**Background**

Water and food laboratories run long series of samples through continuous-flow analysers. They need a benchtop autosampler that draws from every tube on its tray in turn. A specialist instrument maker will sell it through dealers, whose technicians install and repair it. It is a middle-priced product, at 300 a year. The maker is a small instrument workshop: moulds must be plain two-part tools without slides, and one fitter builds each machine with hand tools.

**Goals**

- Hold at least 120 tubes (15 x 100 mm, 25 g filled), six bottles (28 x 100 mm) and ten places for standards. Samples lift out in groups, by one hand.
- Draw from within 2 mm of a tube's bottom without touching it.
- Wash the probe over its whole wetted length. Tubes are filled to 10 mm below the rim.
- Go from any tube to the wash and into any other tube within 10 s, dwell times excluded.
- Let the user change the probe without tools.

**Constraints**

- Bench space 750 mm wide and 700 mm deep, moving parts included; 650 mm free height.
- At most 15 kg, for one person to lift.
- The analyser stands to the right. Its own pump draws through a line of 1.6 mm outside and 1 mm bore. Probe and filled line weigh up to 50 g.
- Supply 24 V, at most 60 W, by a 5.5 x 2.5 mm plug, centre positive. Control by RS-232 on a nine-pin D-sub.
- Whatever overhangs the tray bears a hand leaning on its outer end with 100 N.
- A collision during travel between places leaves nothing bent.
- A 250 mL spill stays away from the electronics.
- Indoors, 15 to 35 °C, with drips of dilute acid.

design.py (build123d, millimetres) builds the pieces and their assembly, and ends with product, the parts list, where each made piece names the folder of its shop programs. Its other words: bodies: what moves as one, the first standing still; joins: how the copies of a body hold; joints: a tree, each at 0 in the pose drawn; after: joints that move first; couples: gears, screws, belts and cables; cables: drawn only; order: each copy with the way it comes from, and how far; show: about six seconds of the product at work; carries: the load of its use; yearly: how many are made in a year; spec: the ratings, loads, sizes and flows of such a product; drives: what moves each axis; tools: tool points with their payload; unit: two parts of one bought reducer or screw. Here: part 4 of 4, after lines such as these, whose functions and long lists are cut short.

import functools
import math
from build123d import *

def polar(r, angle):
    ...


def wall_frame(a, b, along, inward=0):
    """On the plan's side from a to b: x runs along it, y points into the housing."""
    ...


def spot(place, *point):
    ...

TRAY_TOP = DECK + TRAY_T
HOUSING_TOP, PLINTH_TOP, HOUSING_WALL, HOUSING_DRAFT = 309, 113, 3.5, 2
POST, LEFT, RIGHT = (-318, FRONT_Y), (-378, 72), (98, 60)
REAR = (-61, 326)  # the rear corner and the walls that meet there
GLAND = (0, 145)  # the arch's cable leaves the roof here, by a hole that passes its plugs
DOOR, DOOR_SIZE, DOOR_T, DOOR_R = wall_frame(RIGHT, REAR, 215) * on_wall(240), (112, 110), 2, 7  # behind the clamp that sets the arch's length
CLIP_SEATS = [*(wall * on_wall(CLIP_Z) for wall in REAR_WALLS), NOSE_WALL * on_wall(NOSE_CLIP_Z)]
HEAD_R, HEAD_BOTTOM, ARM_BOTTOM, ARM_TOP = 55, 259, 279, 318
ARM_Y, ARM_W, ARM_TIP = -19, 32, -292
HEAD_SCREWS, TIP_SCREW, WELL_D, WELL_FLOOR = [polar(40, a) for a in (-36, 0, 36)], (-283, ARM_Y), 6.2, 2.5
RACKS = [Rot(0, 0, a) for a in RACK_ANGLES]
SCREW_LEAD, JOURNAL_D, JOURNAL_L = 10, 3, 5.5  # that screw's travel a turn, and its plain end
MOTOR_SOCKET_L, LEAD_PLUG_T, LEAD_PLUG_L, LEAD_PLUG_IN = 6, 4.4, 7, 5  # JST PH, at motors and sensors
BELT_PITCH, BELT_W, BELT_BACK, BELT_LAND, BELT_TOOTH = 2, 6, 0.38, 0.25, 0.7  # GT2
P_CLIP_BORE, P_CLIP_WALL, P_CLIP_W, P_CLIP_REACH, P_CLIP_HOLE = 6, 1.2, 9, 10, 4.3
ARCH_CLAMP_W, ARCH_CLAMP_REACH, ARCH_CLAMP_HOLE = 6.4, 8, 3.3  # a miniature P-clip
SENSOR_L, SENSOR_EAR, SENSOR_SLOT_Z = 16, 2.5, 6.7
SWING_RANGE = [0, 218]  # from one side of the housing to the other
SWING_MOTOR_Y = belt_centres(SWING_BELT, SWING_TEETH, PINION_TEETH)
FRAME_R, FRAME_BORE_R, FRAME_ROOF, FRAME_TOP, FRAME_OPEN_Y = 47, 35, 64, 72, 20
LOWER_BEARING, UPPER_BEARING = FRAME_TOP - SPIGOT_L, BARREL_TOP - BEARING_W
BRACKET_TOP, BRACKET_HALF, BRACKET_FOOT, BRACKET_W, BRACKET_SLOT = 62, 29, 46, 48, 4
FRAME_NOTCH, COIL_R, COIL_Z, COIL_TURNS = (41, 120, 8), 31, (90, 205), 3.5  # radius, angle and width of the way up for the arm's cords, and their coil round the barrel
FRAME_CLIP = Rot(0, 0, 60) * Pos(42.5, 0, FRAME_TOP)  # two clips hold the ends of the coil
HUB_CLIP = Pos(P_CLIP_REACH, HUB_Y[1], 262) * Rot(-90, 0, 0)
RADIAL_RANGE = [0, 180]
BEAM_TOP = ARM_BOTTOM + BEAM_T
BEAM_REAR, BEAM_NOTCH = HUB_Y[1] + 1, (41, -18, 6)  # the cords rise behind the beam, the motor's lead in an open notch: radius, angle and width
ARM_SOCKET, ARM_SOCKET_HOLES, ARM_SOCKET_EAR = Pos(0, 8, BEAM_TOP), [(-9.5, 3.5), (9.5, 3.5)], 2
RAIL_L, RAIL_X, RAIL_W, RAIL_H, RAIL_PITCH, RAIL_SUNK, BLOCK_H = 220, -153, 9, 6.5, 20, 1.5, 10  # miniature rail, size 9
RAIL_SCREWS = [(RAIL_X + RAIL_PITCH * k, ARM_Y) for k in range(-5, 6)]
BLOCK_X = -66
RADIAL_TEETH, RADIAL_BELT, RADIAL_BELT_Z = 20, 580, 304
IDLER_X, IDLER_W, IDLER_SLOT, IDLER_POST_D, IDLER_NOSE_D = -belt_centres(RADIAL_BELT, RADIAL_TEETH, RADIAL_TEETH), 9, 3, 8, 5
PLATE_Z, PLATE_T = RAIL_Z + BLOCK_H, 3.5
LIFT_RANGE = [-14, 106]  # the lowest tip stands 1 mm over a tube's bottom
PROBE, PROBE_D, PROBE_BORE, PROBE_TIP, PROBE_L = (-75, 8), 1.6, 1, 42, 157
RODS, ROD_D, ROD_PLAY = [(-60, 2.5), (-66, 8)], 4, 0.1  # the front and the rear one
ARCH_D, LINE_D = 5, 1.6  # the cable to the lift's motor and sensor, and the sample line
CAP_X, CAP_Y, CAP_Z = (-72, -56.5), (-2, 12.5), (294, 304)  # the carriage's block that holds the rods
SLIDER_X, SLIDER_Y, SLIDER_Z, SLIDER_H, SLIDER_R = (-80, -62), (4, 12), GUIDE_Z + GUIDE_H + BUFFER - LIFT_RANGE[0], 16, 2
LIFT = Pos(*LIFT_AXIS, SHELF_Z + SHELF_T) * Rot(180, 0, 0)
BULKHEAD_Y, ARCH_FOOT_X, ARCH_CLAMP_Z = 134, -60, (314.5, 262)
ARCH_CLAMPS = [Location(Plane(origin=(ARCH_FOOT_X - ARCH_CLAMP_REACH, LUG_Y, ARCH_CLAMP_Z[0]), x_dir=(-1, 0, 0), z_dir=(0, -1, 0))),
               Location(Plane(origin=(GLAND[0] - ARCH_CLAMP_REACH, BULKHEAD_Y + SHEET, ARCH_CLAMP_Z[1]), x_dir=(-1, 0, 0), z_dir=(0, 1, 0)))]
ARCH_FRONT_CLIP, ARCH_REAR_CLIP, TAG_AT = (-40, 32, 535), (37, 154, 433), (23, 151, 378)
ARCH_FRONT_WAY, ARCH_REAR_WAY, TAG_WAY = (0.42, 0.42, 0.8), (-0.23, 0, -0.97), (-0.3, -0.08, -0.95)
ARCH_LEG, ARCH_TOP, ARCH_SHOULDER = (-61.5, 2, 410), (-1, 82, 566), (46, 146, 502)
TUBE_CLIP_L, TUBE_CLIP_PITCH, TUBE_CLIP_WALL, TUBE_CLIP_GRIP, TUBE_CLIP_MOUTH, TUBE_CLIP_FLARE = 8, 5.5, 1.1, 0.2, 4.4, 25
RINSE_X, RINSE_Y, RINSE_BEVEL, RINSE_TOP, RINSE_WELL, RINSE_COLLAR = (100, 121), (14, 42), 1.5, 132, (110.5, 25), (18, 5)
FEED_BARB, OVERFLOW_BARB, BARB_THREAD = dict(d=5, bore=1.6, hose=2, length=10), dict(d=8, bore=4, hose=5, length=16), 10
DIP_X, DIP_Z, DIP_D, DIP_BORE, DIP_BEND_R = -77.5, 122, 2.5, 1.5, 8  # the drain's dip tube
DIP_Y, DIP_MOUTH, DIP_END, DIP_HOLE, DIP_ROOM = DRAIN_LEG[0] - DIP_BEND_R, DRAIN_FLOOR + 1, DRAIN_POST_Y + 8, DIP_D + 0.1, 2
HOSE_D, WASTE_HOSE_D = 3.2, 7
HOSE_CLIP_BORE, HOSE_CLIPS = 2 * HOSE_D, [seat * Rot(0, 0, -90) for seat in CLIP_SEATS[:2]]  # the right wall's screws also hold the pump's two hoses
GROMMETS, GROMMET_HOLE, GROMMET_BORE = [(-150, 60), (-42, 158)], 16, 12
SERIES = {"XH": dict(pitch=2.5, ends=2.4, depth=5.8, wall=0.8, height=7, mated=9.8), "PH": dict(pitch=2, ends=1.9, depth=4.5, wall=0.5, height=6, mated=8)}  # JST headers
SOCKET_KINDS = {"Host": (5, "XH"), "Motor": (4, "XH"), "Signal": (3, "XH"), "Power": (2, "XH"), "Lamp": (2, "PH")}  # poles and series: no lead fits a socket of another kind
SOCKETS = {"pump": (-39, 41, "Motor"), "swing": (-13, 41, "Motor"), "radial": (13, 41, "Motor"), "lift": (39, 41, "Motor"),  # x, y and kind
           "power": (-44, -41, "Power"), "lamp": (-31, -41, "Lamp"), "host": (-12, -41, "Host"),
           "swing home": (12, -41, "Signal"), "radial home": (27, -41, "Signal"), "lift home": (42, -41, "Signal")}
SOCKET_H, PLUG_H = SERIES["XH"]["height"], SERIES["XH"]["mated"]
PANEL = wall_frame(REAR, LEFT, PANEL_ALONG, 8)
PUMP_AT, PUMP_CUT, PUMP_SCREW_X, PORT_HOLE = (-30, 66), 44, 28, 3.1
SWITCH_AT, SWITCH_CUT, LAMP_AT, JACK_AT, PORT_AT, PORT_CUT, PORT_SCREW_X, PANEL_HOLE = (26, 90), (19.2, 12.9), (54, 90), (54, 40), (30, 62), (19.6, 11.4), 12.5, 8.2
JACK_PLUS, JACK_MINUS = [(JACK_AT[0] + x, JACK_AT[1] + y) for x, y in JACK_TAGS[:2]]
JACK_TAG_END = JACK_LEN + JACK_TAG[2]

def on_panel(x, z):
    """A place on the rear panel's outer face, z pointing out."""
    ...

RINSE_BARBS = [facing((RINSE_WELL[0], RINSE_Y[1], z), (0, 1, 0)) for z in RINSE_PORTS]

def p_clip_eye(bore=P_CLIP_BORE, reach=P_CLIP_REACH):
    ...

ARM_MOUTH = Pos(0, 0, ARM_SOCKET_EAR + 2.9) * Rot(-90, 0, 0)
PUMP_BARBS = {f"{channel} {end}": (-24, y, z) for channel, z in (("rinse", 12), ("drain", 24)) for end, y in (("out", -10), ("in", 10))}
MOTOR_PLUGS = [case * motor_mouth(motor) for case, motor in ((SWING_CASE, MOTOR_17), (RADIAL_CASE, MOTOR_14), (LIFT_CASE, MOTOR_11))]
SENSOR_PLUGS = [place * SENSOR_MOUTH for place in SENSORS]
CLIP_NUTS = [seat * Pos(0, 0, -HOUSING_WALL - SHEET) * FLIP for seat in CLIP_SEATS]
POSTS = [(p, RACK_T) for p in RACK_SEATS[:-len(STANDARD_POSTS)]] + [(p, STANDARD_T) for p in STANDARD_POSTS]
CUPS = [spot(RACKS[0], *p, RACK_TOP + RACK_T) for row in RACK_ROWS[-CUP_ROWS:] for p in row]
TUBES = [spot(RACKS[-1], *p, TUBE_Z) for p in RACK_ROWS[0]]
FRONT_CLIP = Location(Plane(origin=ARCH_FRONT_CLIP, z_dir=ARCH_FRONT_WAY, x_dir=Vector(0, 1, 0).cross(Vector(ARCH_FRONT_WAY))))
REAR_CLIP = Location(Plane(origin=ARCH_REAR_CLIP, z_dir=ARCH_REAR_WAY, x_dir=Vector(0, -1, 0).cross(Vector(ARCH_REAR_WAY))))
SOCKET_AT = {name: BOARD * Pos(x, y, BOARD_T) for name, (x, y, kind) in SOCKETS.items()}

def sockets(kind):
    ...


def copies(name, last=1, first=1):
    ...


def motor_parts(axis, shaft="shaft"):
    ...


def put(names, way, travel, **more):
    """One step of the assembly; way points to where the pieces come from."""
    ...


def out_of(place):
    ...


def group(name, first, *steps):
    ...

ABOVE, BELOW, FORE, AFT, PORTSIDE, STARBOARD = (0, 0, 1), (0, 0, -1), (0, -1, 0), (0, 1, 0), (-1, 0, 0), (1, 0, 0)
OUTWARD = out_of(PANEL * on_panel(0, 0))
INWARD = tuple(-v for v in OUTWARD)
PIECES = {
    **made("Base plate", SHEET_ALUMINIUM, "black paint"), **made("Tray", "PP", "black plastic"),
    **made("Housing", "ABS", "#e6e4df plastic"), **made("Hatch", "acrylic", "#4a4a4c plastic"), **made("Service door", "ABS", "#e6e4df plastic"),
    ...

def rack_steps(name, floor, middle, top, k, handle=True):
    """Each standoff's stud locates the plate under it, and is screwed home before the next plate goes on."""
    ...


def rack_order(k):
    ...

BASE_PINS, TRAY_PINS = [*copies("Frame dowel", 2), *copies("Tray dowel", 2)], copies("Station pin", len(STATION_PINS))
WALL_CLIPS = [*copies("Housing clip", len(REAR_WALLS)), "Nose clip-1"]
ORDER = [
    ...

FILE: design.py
    *(step for k, place in enumerate(CLIP_NUTS, 1) for step in (group(f"clip {k}", WALL_CLIPS[k - 1], put(f"Clip nut-{k}", out_of(place), 8)), put(f"@clip {k}", ABOVE, 30))),
    put(copies("Clip screw", len(WALL_CLIPS)), ABOVE, 30),
    group("housing", "Housing-1", put(copies("Hatch insert", 3), ABOVE, 10), put(copies("Door insert", 4), out_of(DOOR), 10)),
    put("@housing", ABOVE, 310), *(put(f"Housing screw-{k}", out_of(seat), 15) for k, seat in enumerate(CLIP_SEATS[len(HOSE_CLIPS):], 1)),
    *(put(copies(name, len(HOSE_CLIPS)), out_of(HOSE_CLIPS[0]), 15) for name in ("Hose holder", "Holder screw")),
    put(copies("Roof screw", 2), ABOVE, 15), put("Roof grommet-1", ABOVE, 15), put("Hatch-1", ABOVE, 10), put(copies("Hatch screw", 3), ABOVE, 12),
    group("rinse cup", "Rinse cup-1", put(["Feed barb-1", "Overflow barb-1"], AFT, 15)), put("@rinse cup", ABOVE, 120),
    group("drain", "Drain cup-1", put("Dip tube-1", ABOVE, 105), put("Drain post-1", AFT, 25), put(copies("Drain screw", 2), FORE, 20), put("Dip set screw-1", ABOVE, 25)),
    put("@drain", ABOVE, 300),
    *(step for k in range(1, len(RACKS) + 1) for step in rack_order(k)),
    *rack_steps("standards", "Standards floor-1", "Standards plate-1", "Standards plate-2", len(RACKS) + 1, handle=False),
    put(copies("Test tube", len(TUBES)), ABOVE, 110), put(copies("Sample cup", len(CUPS)), ABOVE, 40),
    group("slider", "Slider-1", put("Thumb insert-1", PORTSIDE, 10)),
    group("lift", "Carriage-1", put("Radial flag-1", BELOW, 10), put(copies("Flag screw", 2), BELOW, 12),
          put(motor_parts("Lift", "lead screw"), ABOVE, 180), put(copies("Shelf screw", 4), BELOW, 15), put("Home sensor-3", AFT, 25), put(copies("Sensor screw", 6, 5), AFT, 25),
          put(copies("Guide rod", 2), BELOW, 165), put("Rod set screw-1", PORTSIDE, 15), put("Rod set screw-2", STARBOARD, 15), put("Buffer ring-2", BELOW, 160),
          put("@slider", BELOW, 55), put("Lift nut-1", BELOW, 40), put(copies("Slider screw", 2), BELOW, 40), put("Buffer ring-1", BELOW, 20),
          put("Probe guide-1", BELOW, 20), put("Guide set screw-1", FORE, 15)),
    group("arm", "Arm beam-1", put(["Rail-1", "Rail block-1"], ABOVE, 15), put(copies("Rail screw", 9), ABOVE, 15),
          put(copies("Rail screw", len(RAIL_SCREWS), 10), ABOVE, 15, aside={"Rail block-1": [-2 * RAIL_PITCH, 0, 0]}), put(copies("Bumper pin", 2), ABOVE, 15), put(copies("Bumper", 2), ABOVE, 15),
          put("Skirt insert-1", BELOW, 10), put(copies("Skirt screw", 2), BELOW, 35),
          put(motor_parts("Radial"), BELOW, 35), put(copies("Radial motor screw", 4), ABOVE, 25), put("Stepper plug-2", out_of(MOTOR_PLUGS[1]), 10),
          put("Arm socket-1", ABOVE, 10), put(copies("Socket screw", 2), ABOVE, 15),
          put("Radial pulley-1", ABOVE, 20), put("Pinion set screw-2", FORE, 12),
          put("Idler screw-1", BELOW, 40), put("Idler post-1", ABOVE, 35), put(["Idler-1", "Idler bearing-1"], ABOVE, 20), put("Idler nut-1", ABOVE, 12),
          put("@lift", ABOVE, 170), put(copies("Block screw", 4), ABOVE, 20), put("Long guide set screw-1", FORE, 15),
          put("Home sensor-2", STARBOARD, 6), put(copies("Sensor screw", 4, 3), ABOVE, 25),
          {"put": ["Radial belt-1"], "in_place": "wound"}, put("Belt clamp-1", ABOVE, 20), put(copies("Clamp screw", 2), FORE, 20)),
    put("@arm", ABOVE, 180), put(copies("Hub screw", 4), ABOVE, 25), put("Arm plug-1", AFT, 10), put("Sensor plug-2", STARBOARD, 7),
    put("Arch clamp-1", ABOVE, 15), put("Arch screw-1", FORE, 15), put(["Stepper plug-3", "Sensor plug-3"], PORTSIDE, 10),
    group("cover", "Arm cover-1", put("Cover insert-1", BELOW, 15)),
    put("@cover", ABOVE, 70), put(copies("Head screw", 3), ABOVE, 45), put("Tip screw-1", BELOW, 20),
    put("Service door-1", out_of(DOOR), 10), put(copies("Door screw", 4), out_of(DOOR), 12),
    put("Probe-1", ABOVE, 280), put("Thumbscrew-1", PORTSIDE, 15), put("Line union-1", ABOVE, 15),
    put("Tube clip-1", Plane(FRONT_CLIP).x_dir, 20), put("Tube clip-2", Plane(REAR_CLIP).x_dir, 20), put("Tag-1", STARBOARD, 60),
]


def via(body, point, way):
    return [body, [round(v, 2) for v in point], [round(v, 3) for v in way]]


def from_plug(name, x=0):
    series = SOCKET_KINDS[SOCKETS[name][2]][1]
    return via("frame", spot(SOCKET_AT[name], x, 0, SERIES[series]["mated"]), FORE)


def to_plug(body, place):
    return via(body, spot(place, 0, 0, LEAD_PLUG_L - LEAD_PLUG_IN), -Plane(place).z_dir)


def cable(d, finish, *through):
    return {"d": d, "finish": finish, "through": list(through)}


def panel_way(x, y, z):
    return tuple(Vector(x, y, z).rotate(Axis.Z, PANEL.orientation.Z))


def through_grommet(k, dx, dz):
    x, z = GROMMETS[k]
    return [via("frame", (x + dx, BULKHEAD_Y + reach, z + dz), AFT) for reach in (-8, 10)]


def behind_panel(at, depth, x=0, way=OUTWARD):
    return via("frame", spot(PANEL, at[0] + x, depth, at[1]), way)


def pump_barb(name, way=-1):
    return via("frame", spot(PANEL * on_panel(*PUMP_AT), PUMP_BARBS[name][0] - 6, *PUMP_BARBS[name][1:]), panel_way(way, 0, 0))


ALONG_FLANK = tuple((Vector(REAR) - Vector(RIGHT)).normalized())


def along_flank(side):
    """A pump hose's way through the right wall's holders and round the rear corner; side is 1 for the upper hose, -1 for the lower."""
    held = [via("frame", spot(clip * Pos(-side * HOSE_D / 2, end), *p_clip_eye(HOSE_CLIP_BORE)), ALONG_FLANK) for clip in HOSE_CLIPS for end in (-P_CLIP_W / 2, P_CLIP_W / 2)]
    return [*held, via("frame", (REAR[0], REAR[1] + 8, 45 + side * 5), PORTSIDE)]


def through_clip(body, clip, x):
    return [via(body, spot(clip * Pos(x, end), *p_clip_eye()), -Plane(clip).y_dir) for end in (P_CLIP_W / 2, -P_CLIP_W / 2)]


def up_the_column(x):
    """A cord's way through the belt's window and the frame's notch, clockwise up round the barrel, and up the hub's back; x sets two cords side by side."""
    quarters, (notch_r, notch_angle, _) = round(4 * COIL_TURNS), FRAME_NOTCH
    rise = (COIL_Z[1] - COIL_Z[0]) / quarters
    coil = [via("frame" if k < quarters / 2 else "arm", (*polar(COIL_R + x, -90 * k), COIL_Z[0] + k * rise), (*polar(1, -90 * (k + 1)), rise / (COIL_R * math.pi / 2))) for k in range(quarters + 1)]
    return [via("frame", (-42, 76 + x, 50), STARBOARD), via("frame", (x - 25, 55, 51), FORE), via("frame", (*polar(notch_r + 1.5 + x, notch_angle), FRAME_TOP - 3), (0.2, 0, 1)),
            via("frame", (-6, 36 + x, FRAME_TOP + 12), STARBOARD), *through_clip("frame", FRAME_CLIP, x), *coil,
            via("arm", (-18, 30 + x, 216), (0.75, 0.45, 0.5)), *through_clip("arm", HUB_CLIP, x)]


BLACK, GREY, CLEAR_TUBE = "black rubber", "grey plastic", "white plastic hose"
SWING_WIRE_Z = FRAME_ROOF - SENSOR_SLOT_Z
MOTOR_CORES_D, SENSOR_CORES_D = 2, 1.8  # the arch's cores, sleeved in two bundles where they leave the jacket
ARCH_ROOT = [from_plug("lift"), via("frame", (-72, 96, 177), (0.85, 0, -0.55))]


def through_clamp(body, clamp, way, y):
    eye = Vector(spot(clamp, *p_clip_eye(ARCH_D, ARCH_CLAMP_REACH))) + Vector(0, y)
    return [via(body, eye + Vector(way) * end, way) for end in (-ARCH_CLAMP_W / 2, ARCH_CLAMP_W / 2)]


def over_the_arch(y=0):
    """The way from the bulkhead's grommet up its back, through the roof and down to the carriage; y sets two bundles side by side there."""
    return [*through_grommet(1, 0, 0), via("frame", (-30, 162, 190), (0.4, 0, 0.9)), *through_clamp("frame", ARCH_CLAMPS[1], ABOVE, 0),
            *(via("frame", (*GLAND, z), ABOVE) for z in (HOUSING_TOP - HOUSING_WALL - 3, HOUSING_TOP + 3)),
            via("frame", TAG_AT, -Vector(TAG_WAY)), via("frame", ARCH_REAR_CLIP, -Vector(ARCH_REAR_WAY)), via("frame", ARCH_SHOULDER, (-0.08, -0.28, 0.96)),
            via("arm", ARCH_TOP, (-0.6, -0.8, 0)), via("carriage", ARCH_FRONT_CLIP, -Vector(ARCH_FRONT_WAY)), via("carriage", ARCH_LEG, BELOW),
            *through_clamp("carriage", ARCH_CLAMPS[0], BELOW, y)]


def past_the_probe(y):
    """A bundle's way on from the arch, over the cap and in front of the probe."""
    eye = spot(ARCH_CLAMPS[0], *p_clip_eye(ARCH_D, ARCH_CLAMP_REACH))
    return [*over_the_arch(y), *(via("carriage", (x, eye[1] + y, CAP_Z[1] + 1.1), PORTSIDE) for x in (-66.2, -90))]


# Supply: an outside 24 V 90 W adapter -> jack, 5 A, centre plus -> power switch -> power plug -> fuse 3 A; the black wire leads back to the jack. The switch cuts all drives.
# 24 V rail, 2.5 A at most: four A4988 chopper drivers (swing, radial, lift and pump, 0.8 A rms a phase), each on four cores, and the lamp on two cores.
# 5 V rail from a switching regulator, 0.5 A: controller, RS-232 driver, and three home sensors, each on three cores to its own input.
# The lift's motor and sensor share the arch: one highly flexible PUR cable, 7 x 0.14 mm2, of which four cores feed the motor and three the sensor.
# The radial motor's and the radial sensor's cables are spiral cords, 3.8 turns from clip to clip. The swing unwinds 0.6 of a turn: the coil opens from radius 31 to 37, without twist.
CABLES = [
    cable(ARCH_D, BLACK, *ARCH_ROOT, *over_the_arch()),
    cable(LINE_D, CLEAR_TUBE, via("slider", (*PROBE, PROBE_TIP + PROBE_L), ABOVE), via("slider", (PROBE[0] - 4, PROBE[1], 296), (-0.2, 0, 1)), via("slider", (-103, 8, 376), ABOVE),
          via("carriage", spot(FRONT_CLIP, TUBE_CLIP_PITCH, 0, 0), ARCH_FRONT_WAY), via("arm", (-2, 82, 550), (0.6, 0.8, 0)),
          via("frame", (40, 142, 505), (0.12, 0.3, -0.95)), via("frame", spot(REAR_CLIP, TUBE_CLIP_PITCH, 0, 0), ARCH_REAR_WAY), via("frame", (28, 146, 370), TAG_WAY),
          via("frame", (27, 150, 300), (0.15, 0, -1)), via("frame", (62, 150, 150), (0.3, 0.1, -1)), via("frame", (130, 190, 34), (0.8, 0.55, -0.25)), via("frame", (184, 212, TRAY_TOP + 2), (0.95, 0.3, -0.1)),
          via("frame", (250, 228, LINE_D / 2), (1, 0.2, 0))),
    cable(3.5, GREY, from_plug("swing"), via("frame", (-120, 92, 215), STARBOARD), via("frame", (-66, 100, 150), BELOW), to_plug("frame", MOTOR_PLUGS[0])),
    cable(MOTOR_CORES_D, BLACK, *ARCH_ROOT, *past_the_probe(1), via("carriage", (-99, 14, 308), (0, 1, 0.2)), to_plug("carriage", MOTOR_PLUGS[2])),

    cable(3.5, GREY, from_plug("radial"), via("frame", (-115, 88, 170), BELOW), via("frame", (-85, 82, 70), (0.5, -0.2, -0.85)), *up_the_column(1.25),
          via("arm", (1.25, 37.5, ARM_BOTTOM + 2), (0, 0.05, 1)), via("arm", (0.5, 26, BEAM_TOP + 5.5), FORE), via("arm", spot(ARM_SOCKET * ARM_MOUTH, 0, 0, PLUG_H), FORE)),
    cable(3.5, GREY, via("arm", spot(ARM_SOCKET * ARM_MOUTH, 0, 0, 0), FORE), via("arm", (12, -5, 296), (1, -0.25, 0.25)), via("arm", (28, -7, 299), (1, -0.3, 0)),
          via("arm", (*polar(*BEAM_NOTCH[:2]), BEAM_TOP), BELOW), via("arm", (*polar(*BEAM_NOTCH[:2]), 270), BELOW), to_plug("arm", MOTOR_PLUGS[1])),
    cable(2.5, BLACK, from_plug("radial home"), via("frame", (-106, 96, 90), BELOW), via("frame", (-86, 77, 58), (0.8, -0.3, -0.5)), *up_the_column(-1.75),
          via("arm", (-5, 35, BEAM_TOP), (-0.2, 0, 1)), via("arm", (-10, 18, 301), FORE), via("arm", (-11, -8, 296), FORE), to_plug("arm", SENSOR_PLUGS[1])),
    cable(2.5, BLACK, from_plug("swing home"), via("frame", (-112, 92, 85), (0.6, 0, -0.8)), via("frame", (-30, 72, SWING_WIRE_Z), STARBOARD), to_plug("frame", SENSOR_PLUGS[0])),
    cable(SENSOR_CORES_D, BLACK, from_plug("lift home"), via("frame", (-68, 100, 138), (0.5, 0, 0.85)), *past_the_probe(-1), via("carriage", (-109, 16, 293), (0, 0.75, -0.65)),
          to_plug("carriage", SENSOR_PLUGS[2])),
    cable(3.5, GREY, from_plug("pump"), via("frame", (-205, 96, 150), BELOW), via("frame", (-175, 100, 70), (0.7, 0.2, -0.6)), *through_grommet(0, 2.4, 2.4), behind_panel(PUMP_AT, 42)),
    cable(1.8, "red plastic", behind_panel(JACK_PLUS, JACK_TAG_END, way=INWARD), via("frame", spot(PANEL, 42, 42, 65), ABOVE), behind_panel(SWITCH_AT, 17.1, 3)),
    cable(1.8, "red plastic", from_plug("power", -1.25), via("frame", (-182, 96, 85), BELOW), *through_grommet(0, -3.5, -1.2), behind_panel(SWITCH_AT, 17.1, -3)),
    cable(1.8, BLACK, from_plug("power", 1.25), via("frame", (-179, 96, 85), BELOW), *through_grommet(0, -1.8, -3.2), behind_panel(JACK_MINUS, JACK_TAG_END)),
    cable(2.5, BLACK, from_plug("lamp"), via("frame", (-166, 98, 88), BELOW), *through_grommet(0, -2.4, 2.4), behind_panel(LAMP_AT, 18)),
    cable(3, GREY, from_plug("host"), via("frame", (-148, 96, 85), BELOW), *through_grommet(0, 2.4, -2.4), behind_panel(PORT_AT, 8)),
    # Rinse liquid: bottle -> pump -> the cup's lower port; its overflow falls to the waste; drain cup -> dip tube -> pump -> waste.
    cable(HOSE_D, CLEAR_TUBE, via("frame", spot(RINSE_BARBS[0], 0, 0, FEED_BARB["length"]), AFT), *along_flank(-1), pump_barb("rinse out", 1)),
    cable(WASTE_HOSE_D, CLEAR_TUBE, via("frame", spot(RINSE_BARBS[1], 0, 0, OVERFLOW_BARB["length"]), AFT), via("frame", spot(wall_frame(RIGHT, REAR, 70, -20), 0, 0, 70), (-0.4, 0.65, -0.65)),
          via("frame", spot(wall_frame(RIGHT, REAR, 300, -20), 0, 0, 28), ALONG_FLANK), via("frame", (-75, 385, WASTE_HOSE_D / 2), (-0.5, 0.85, 0))),
    cable(HOSE_D, CLEAR_TUBE, via("frame", (DIP_X, DIP_END, DIP_Z), AFT), via("frame", (-66, 56, DIP_Z), STARBOARD), via("frame", (80, 56, DIP_Z), STARBOARD),
          via("frame", (101, 62, 90), BELOW), *along_flank(1), pump_barb("drain in", 1)),
    cable(HOSE_D, CLEAR_TUBE, pump_barb("rinse in"), via("frame", spot(PANEL, -95, -35, 45), panel_way(-0.3, -0.4, -0.85)), via("frame", spot(PANEL, -100, -80, HOSE_D / 2), OUTWARD)),
    cable(HOSE_D, CLEAR_TUBE, pump_barb("drain out"), via("frame", spot(PANEL, -85, -48, 45), panel_way(-0.2, -0.4, -0.9)), via("frame", spot(PANEL, -85, -90, HOSE_D / 2), OUTWARD)),
]
LIFT_UP = {"lift": LIFT_RANGE[1]}  # the controller swings and slides only with the probe up


def reach(x, y):
    """Swing and radial travel that put the probe over a point."""
    along = math.sqrt(x * x + y * y - PROBE[1] ** 2)
    return {"swing": round((math.degrees(math.atan2(y, x) - math.atan2(PROBE[1], -along))) % 360, 1), "radial": round(along + PROBE[0], 1)}


product = {
    "name": "Benchtop polar autosampler",
    "yearly": 300,
    "pieces": PIECES,
    "bodies": {
        "frame": [],
        "arm": ["Spindle-1", *copies("Bearing inner ring", 2), "Bearing sleeve-1", "Lock nut-1", "Swing pulley-1", "Pulley set screw-1", "Index disc-1", *copies("Disc screw", 3),
                "Arm hub-1", "Hub set screw-1", "Hub clamp screw-1", "Stop pin-1", "Stop sleeve-1", "Hub dowel-1", "Arm beam-1", *copies("Hub screw", 4), "Rail-1", *copies("Rail screw", len(RAIL_SCREWS)),
                *copies("Bumper pin", 2), *copies("Bumper", 2), "Arm socket-1", *copies("Socket screw", 2), "Arm plug-1", "Cable clip-2", "Cable clip screw-2", "Stepper plug-2", "Sensor plug-2",
                *motor_parts("Radial")[:-1], *copies("Radial motor screw", 4), "Home sensor-2", *copies("Sensor screw", 4, 3), "Idler post-1", "Idler bearing-1",
                "Idler screw-1", "Idler nut-1", "Radial belt-1", "Arm cover-1", "Cover insert-1", "Tip screw-1", "Skirt insert-1", *copies("Skirt screw", 2), *copies("Head screw", 3)],
        "carriage": ["Carriage-1", "Rail block-1", *copies("Block screw", 4), "Belt clamp-1", *copies("Clamp screw", 2), "Radial flag-1", *copies("Flag screw", 2), "Arch clamp-1", "Arch screw-1",
                     *copies("Guide rod", 2), *copies("Rod set screw", 2), "Probe guide-1", "Guide set screw-1", "Long guide set screw-1", *copies("Buffer ring", 2),
                     *motor_parts("Lift")[:-1], *copies("Shelf screw", 4), "Stepper plug-3", "Home sensor-3", *copies("Sensor screw", 6, 5), "Sensor plug-3",
                     "Tube clip-1"],  # the clip rides on the arch, which the carriage leads
        "slider": ["Slider-1", "Lift nut-1", *copies("Slider screw", 2), "Probe-1", "Line union-1", "Thumb insert-1", "Thumbscrew-1"],
        "swing rotor": ["Swing motor shaft-1", "Swing pinion-1", "Pinion set screw-1"],
        "radial rotor": ["Radial motor shaft-1", "Radial pulley-1", "Pinion set screw-2"],
        "idler": ["Idler-1"],
        "lift rotor": ["Lift motor lead screw-1"],
    },
    "joins": [
        *([name, "Base plate-1", "press"] for name in BASE_PINS), ["Hub dowel-1", "Arm hub-1", "press"], ["Stop pin-1", "Arm hub-1", "press"], ["Stop sleeve-1", "Stop pin-1", "press"],
        *([name, "Tray-1", "press"] for name in TRAY_PINS),
        *([name, "Guide rod-2", "press"] for name in copies("Buffer ring", 2)),
        ["Bearing outer ring-2", "Bearing barrel-1", "press"], ["Bearing inner ring-2", "Spindle-1", "press"], ["Arm hub-1", "Spindle-1", "clamp"],
        ["Line union-1", "Probe-1", "press"], *(join for k in (1, 2) for join in ([f"Bumper pin-{k}", "Arm beam-1", "press"], [f"Bumper-{k}", f"Bumper pin-{k}", "press"])),
        # The knurled inserts are melted in
        *([name, "Housing-1", "press"] for name in copies("Hatch insert", 3) + copies("Door insert", 4)), ["Cover insert-1", "Arm cover-1", "press"], ["Thumb insert-1", "Slider-1", "press"],
        # Nuts and standoffs clinch themselves into the sheet
        *([name, "Bulkhead-1", "press"] for name in copies("Roof nut", 2) + copies("Arch nut") + copies("Standoff", 4)), *([f"Clip nut-{k}", name, "press"] for k, name in enumerate(WALL_CLIPS, 1)),
        *([name, "Bulkhead-1", "snap"] for name in copies("Grommet", 2)), ["Roof grommet-1", "Housing-1", "snap"], ["Power switch-1", "Rear panel-1", "snap"],
        *([name, "Main board-1", "solder"] for kind in SOCKET_KINDS for name in copies(f"{kind} socket", len(sockets(kind)))),
        # Plugs hold by their friction locks
        *(join for k, axis in enumerate(("Swing", "Radial", "Lift"), 1) for join in ([f"Stepper plug-{k}", f"{axis} motor socket-1", "press"], [f"Sensor plug-{k}", f"Home sensor-{k}", "press"])),
        *([f"{kind} plug-{k + 1}", f"{kind} socket-{k + 1}", "press"] for kind in SOCKET_KINDS for k in range(len(sockets(kind)))),
        ["Arm plug-1", "Arm socket-1", "press"],
        *([name, "Tray-1", "rests"] for name in [*copies("Rack foot", len(POSTS)), "Rinse cup-1", "Drain post-1"]),
        *([name, f"Rack floor-{len(RACKS)}", "rests"] for name in copies("Test tube", len(TUBES))), *([name, "Rack plate-2", "rests"] for name in copies("Sample cup", len(CUPS))),
    ],
    "joints": [
        {"name": "swing", "type": "hinge", "on": "frame", "moves": "arm", "at": [0, 0, UPPER_BEARING], "axis": [0, 0, 1], "range": SWING_RANGE, "after": LIFT_UP},
        {"name": "radial", "type": "slide", "on": "arm", "moves": "carriage", "at": [BLOCK_X, ARM_Y, PLATE_Z], "axis": [-1, 0, 0], "range": RADIAL_RANGE, "after": LIFT_UP},
        {"name": "lift", "type": "slide", "on": "carriage", "moves": "slider", "at": [*RODS[1], SLIDER_Z + SLIDER_H / 2], "axis": [0, 0, 1], "range": LIFT_RANGE},
        {"name": "swing rotor", "type": "hinge", "on": "frame", "moves": "swing rotor", "at": [0, SWING_MOTOR_Y, BRACKET_TOP], "axis": [0, 0, 1]},
        {"name": "radial rotor", "type": "hinge", "on": "arm", "moves": "radial rotor", "at": [0, ARM_Y, BEAM_TOP], "axis": [0, 0, 1]},
        {"name": "idler", "type": "hinge", "on": "arm", "moves": "idler", "at": [IDLER_X, ARM_Y, RADIAL_BELT_Z], "axis": [0, 0, 1]},
        {"name": "lift rotor", "type": "hinge", "on": "carriage", "moves": "lift rotor", "at": spot(LIFT, 0, 0, 0), "axis": [0, 0, 1]},
    ],
    # The carriage is clamped to a straight run of the radial belt.
    "couples": [
        {"follows": "swing rotor", "drive": "swing", "between": ["Swing pinion-1", "Swing pulley-1"], "belt": "Swing belt-1"},
        {"follows": "radial rotor", "drive": "radial", "ratio": 360 / (RADIAL_TEETH * BELT_PITCH), "between": ["Radial pulley-1", "Belt clamp-1"], "belt": "Radial belt-1"},
        {"follows": "idler", "drive": "radial rotor", "between": ["Idler-1", "Radial pulley-1"], "belt": "Radial belt-1"},
        {"follows": "lift rotor", "drive": "lift", "ratio": -360 / SCREW_LEAD, "between": ["Lift motor lead screw-1", "Lift nut-1"], "unit": True},
    ],
    # Rated: half of each stepper's holding torque through its belt, a third through the fast lead screw. Peak: four fifths of it at most.
    "drives": [
        {"joint": "swing", "by": ["Swing motor stator-1", "Swing motor shaft-1"], "rated": 1.0, "peak": 1.6, "speed": 90},
        {"joint": "radial", "by": ["Radial motor stator-1", "Radial motor shaft-1"], "rated": 14, "peak": 22, "speed": 150},
        {"joint": "lift", "by": ["Lift motor stator-1", "Lift motor lead screw-1"], "rated": 5, "peak": 8, "speed": 150},
    ],
    "tools": [{"on": "Probe-1", "at": [*PROBE, PROBE_TIP], "payload_kg": 0.05}],
    "cables": CABLES,
    "order": ORDER,
    "carries": [{"on": copies("Rack floor", len(RACKS)), "newtons": 35}],  # 140 filled tubes
    "show": [
        {"move": LIFT_UP, "seconds": 0.8},
        {"move": reach(*TUBES[-2][:2]), "seconds": 1.1}, {"move": {"lift": 0}, "seconds": 0.8}, {"move": LIFT_UP, "seconds": 0.8},
        {"move": reach(*RINSE_WELL), "seconds": 2.1}, {"move": {"lift": LIFT_RANGE[0]}, "seconds": 0.8}, {"move": LIFT_UP, "seconds": 0.8},
        {"move": reach(*CUPS[5][:2]), "seconds": 0.9}, {"move": {"lift": 24}, "seconds": 0.6},
    ],
    "spec": {"grams": 12000, "volts": 24, "watts": 60,
             "loads": [{"on": "Arm beam-1", "newtons": 100, "way": BELOW, "at": [*TIP_SCREW, BEAM_TOP]},  # a hand that leans on the arm
                       {"on": "Probe guide-1", "newtons": 28, "way": STARBOARD}],  # a collision, at which the steppers slip
             "flows": [{"of": "water", "bar": 0.1, "in": spot(RINSE_BARBS[0], 0, 0, FEED_BARB["length"] - 1), "out": spot(RINSE_BARBS[1], 0, 0, OVERFLOW_BARB["length"] - 1), "bore": 1.5},
                       {"of": "water", "bar": 0.1, "in": [DIP_X, DIP_Y, DIP_MOUTH + 1], "out": [DIP_X, DIP_END - 1, DIP_Z], "bore": 1}]},
}
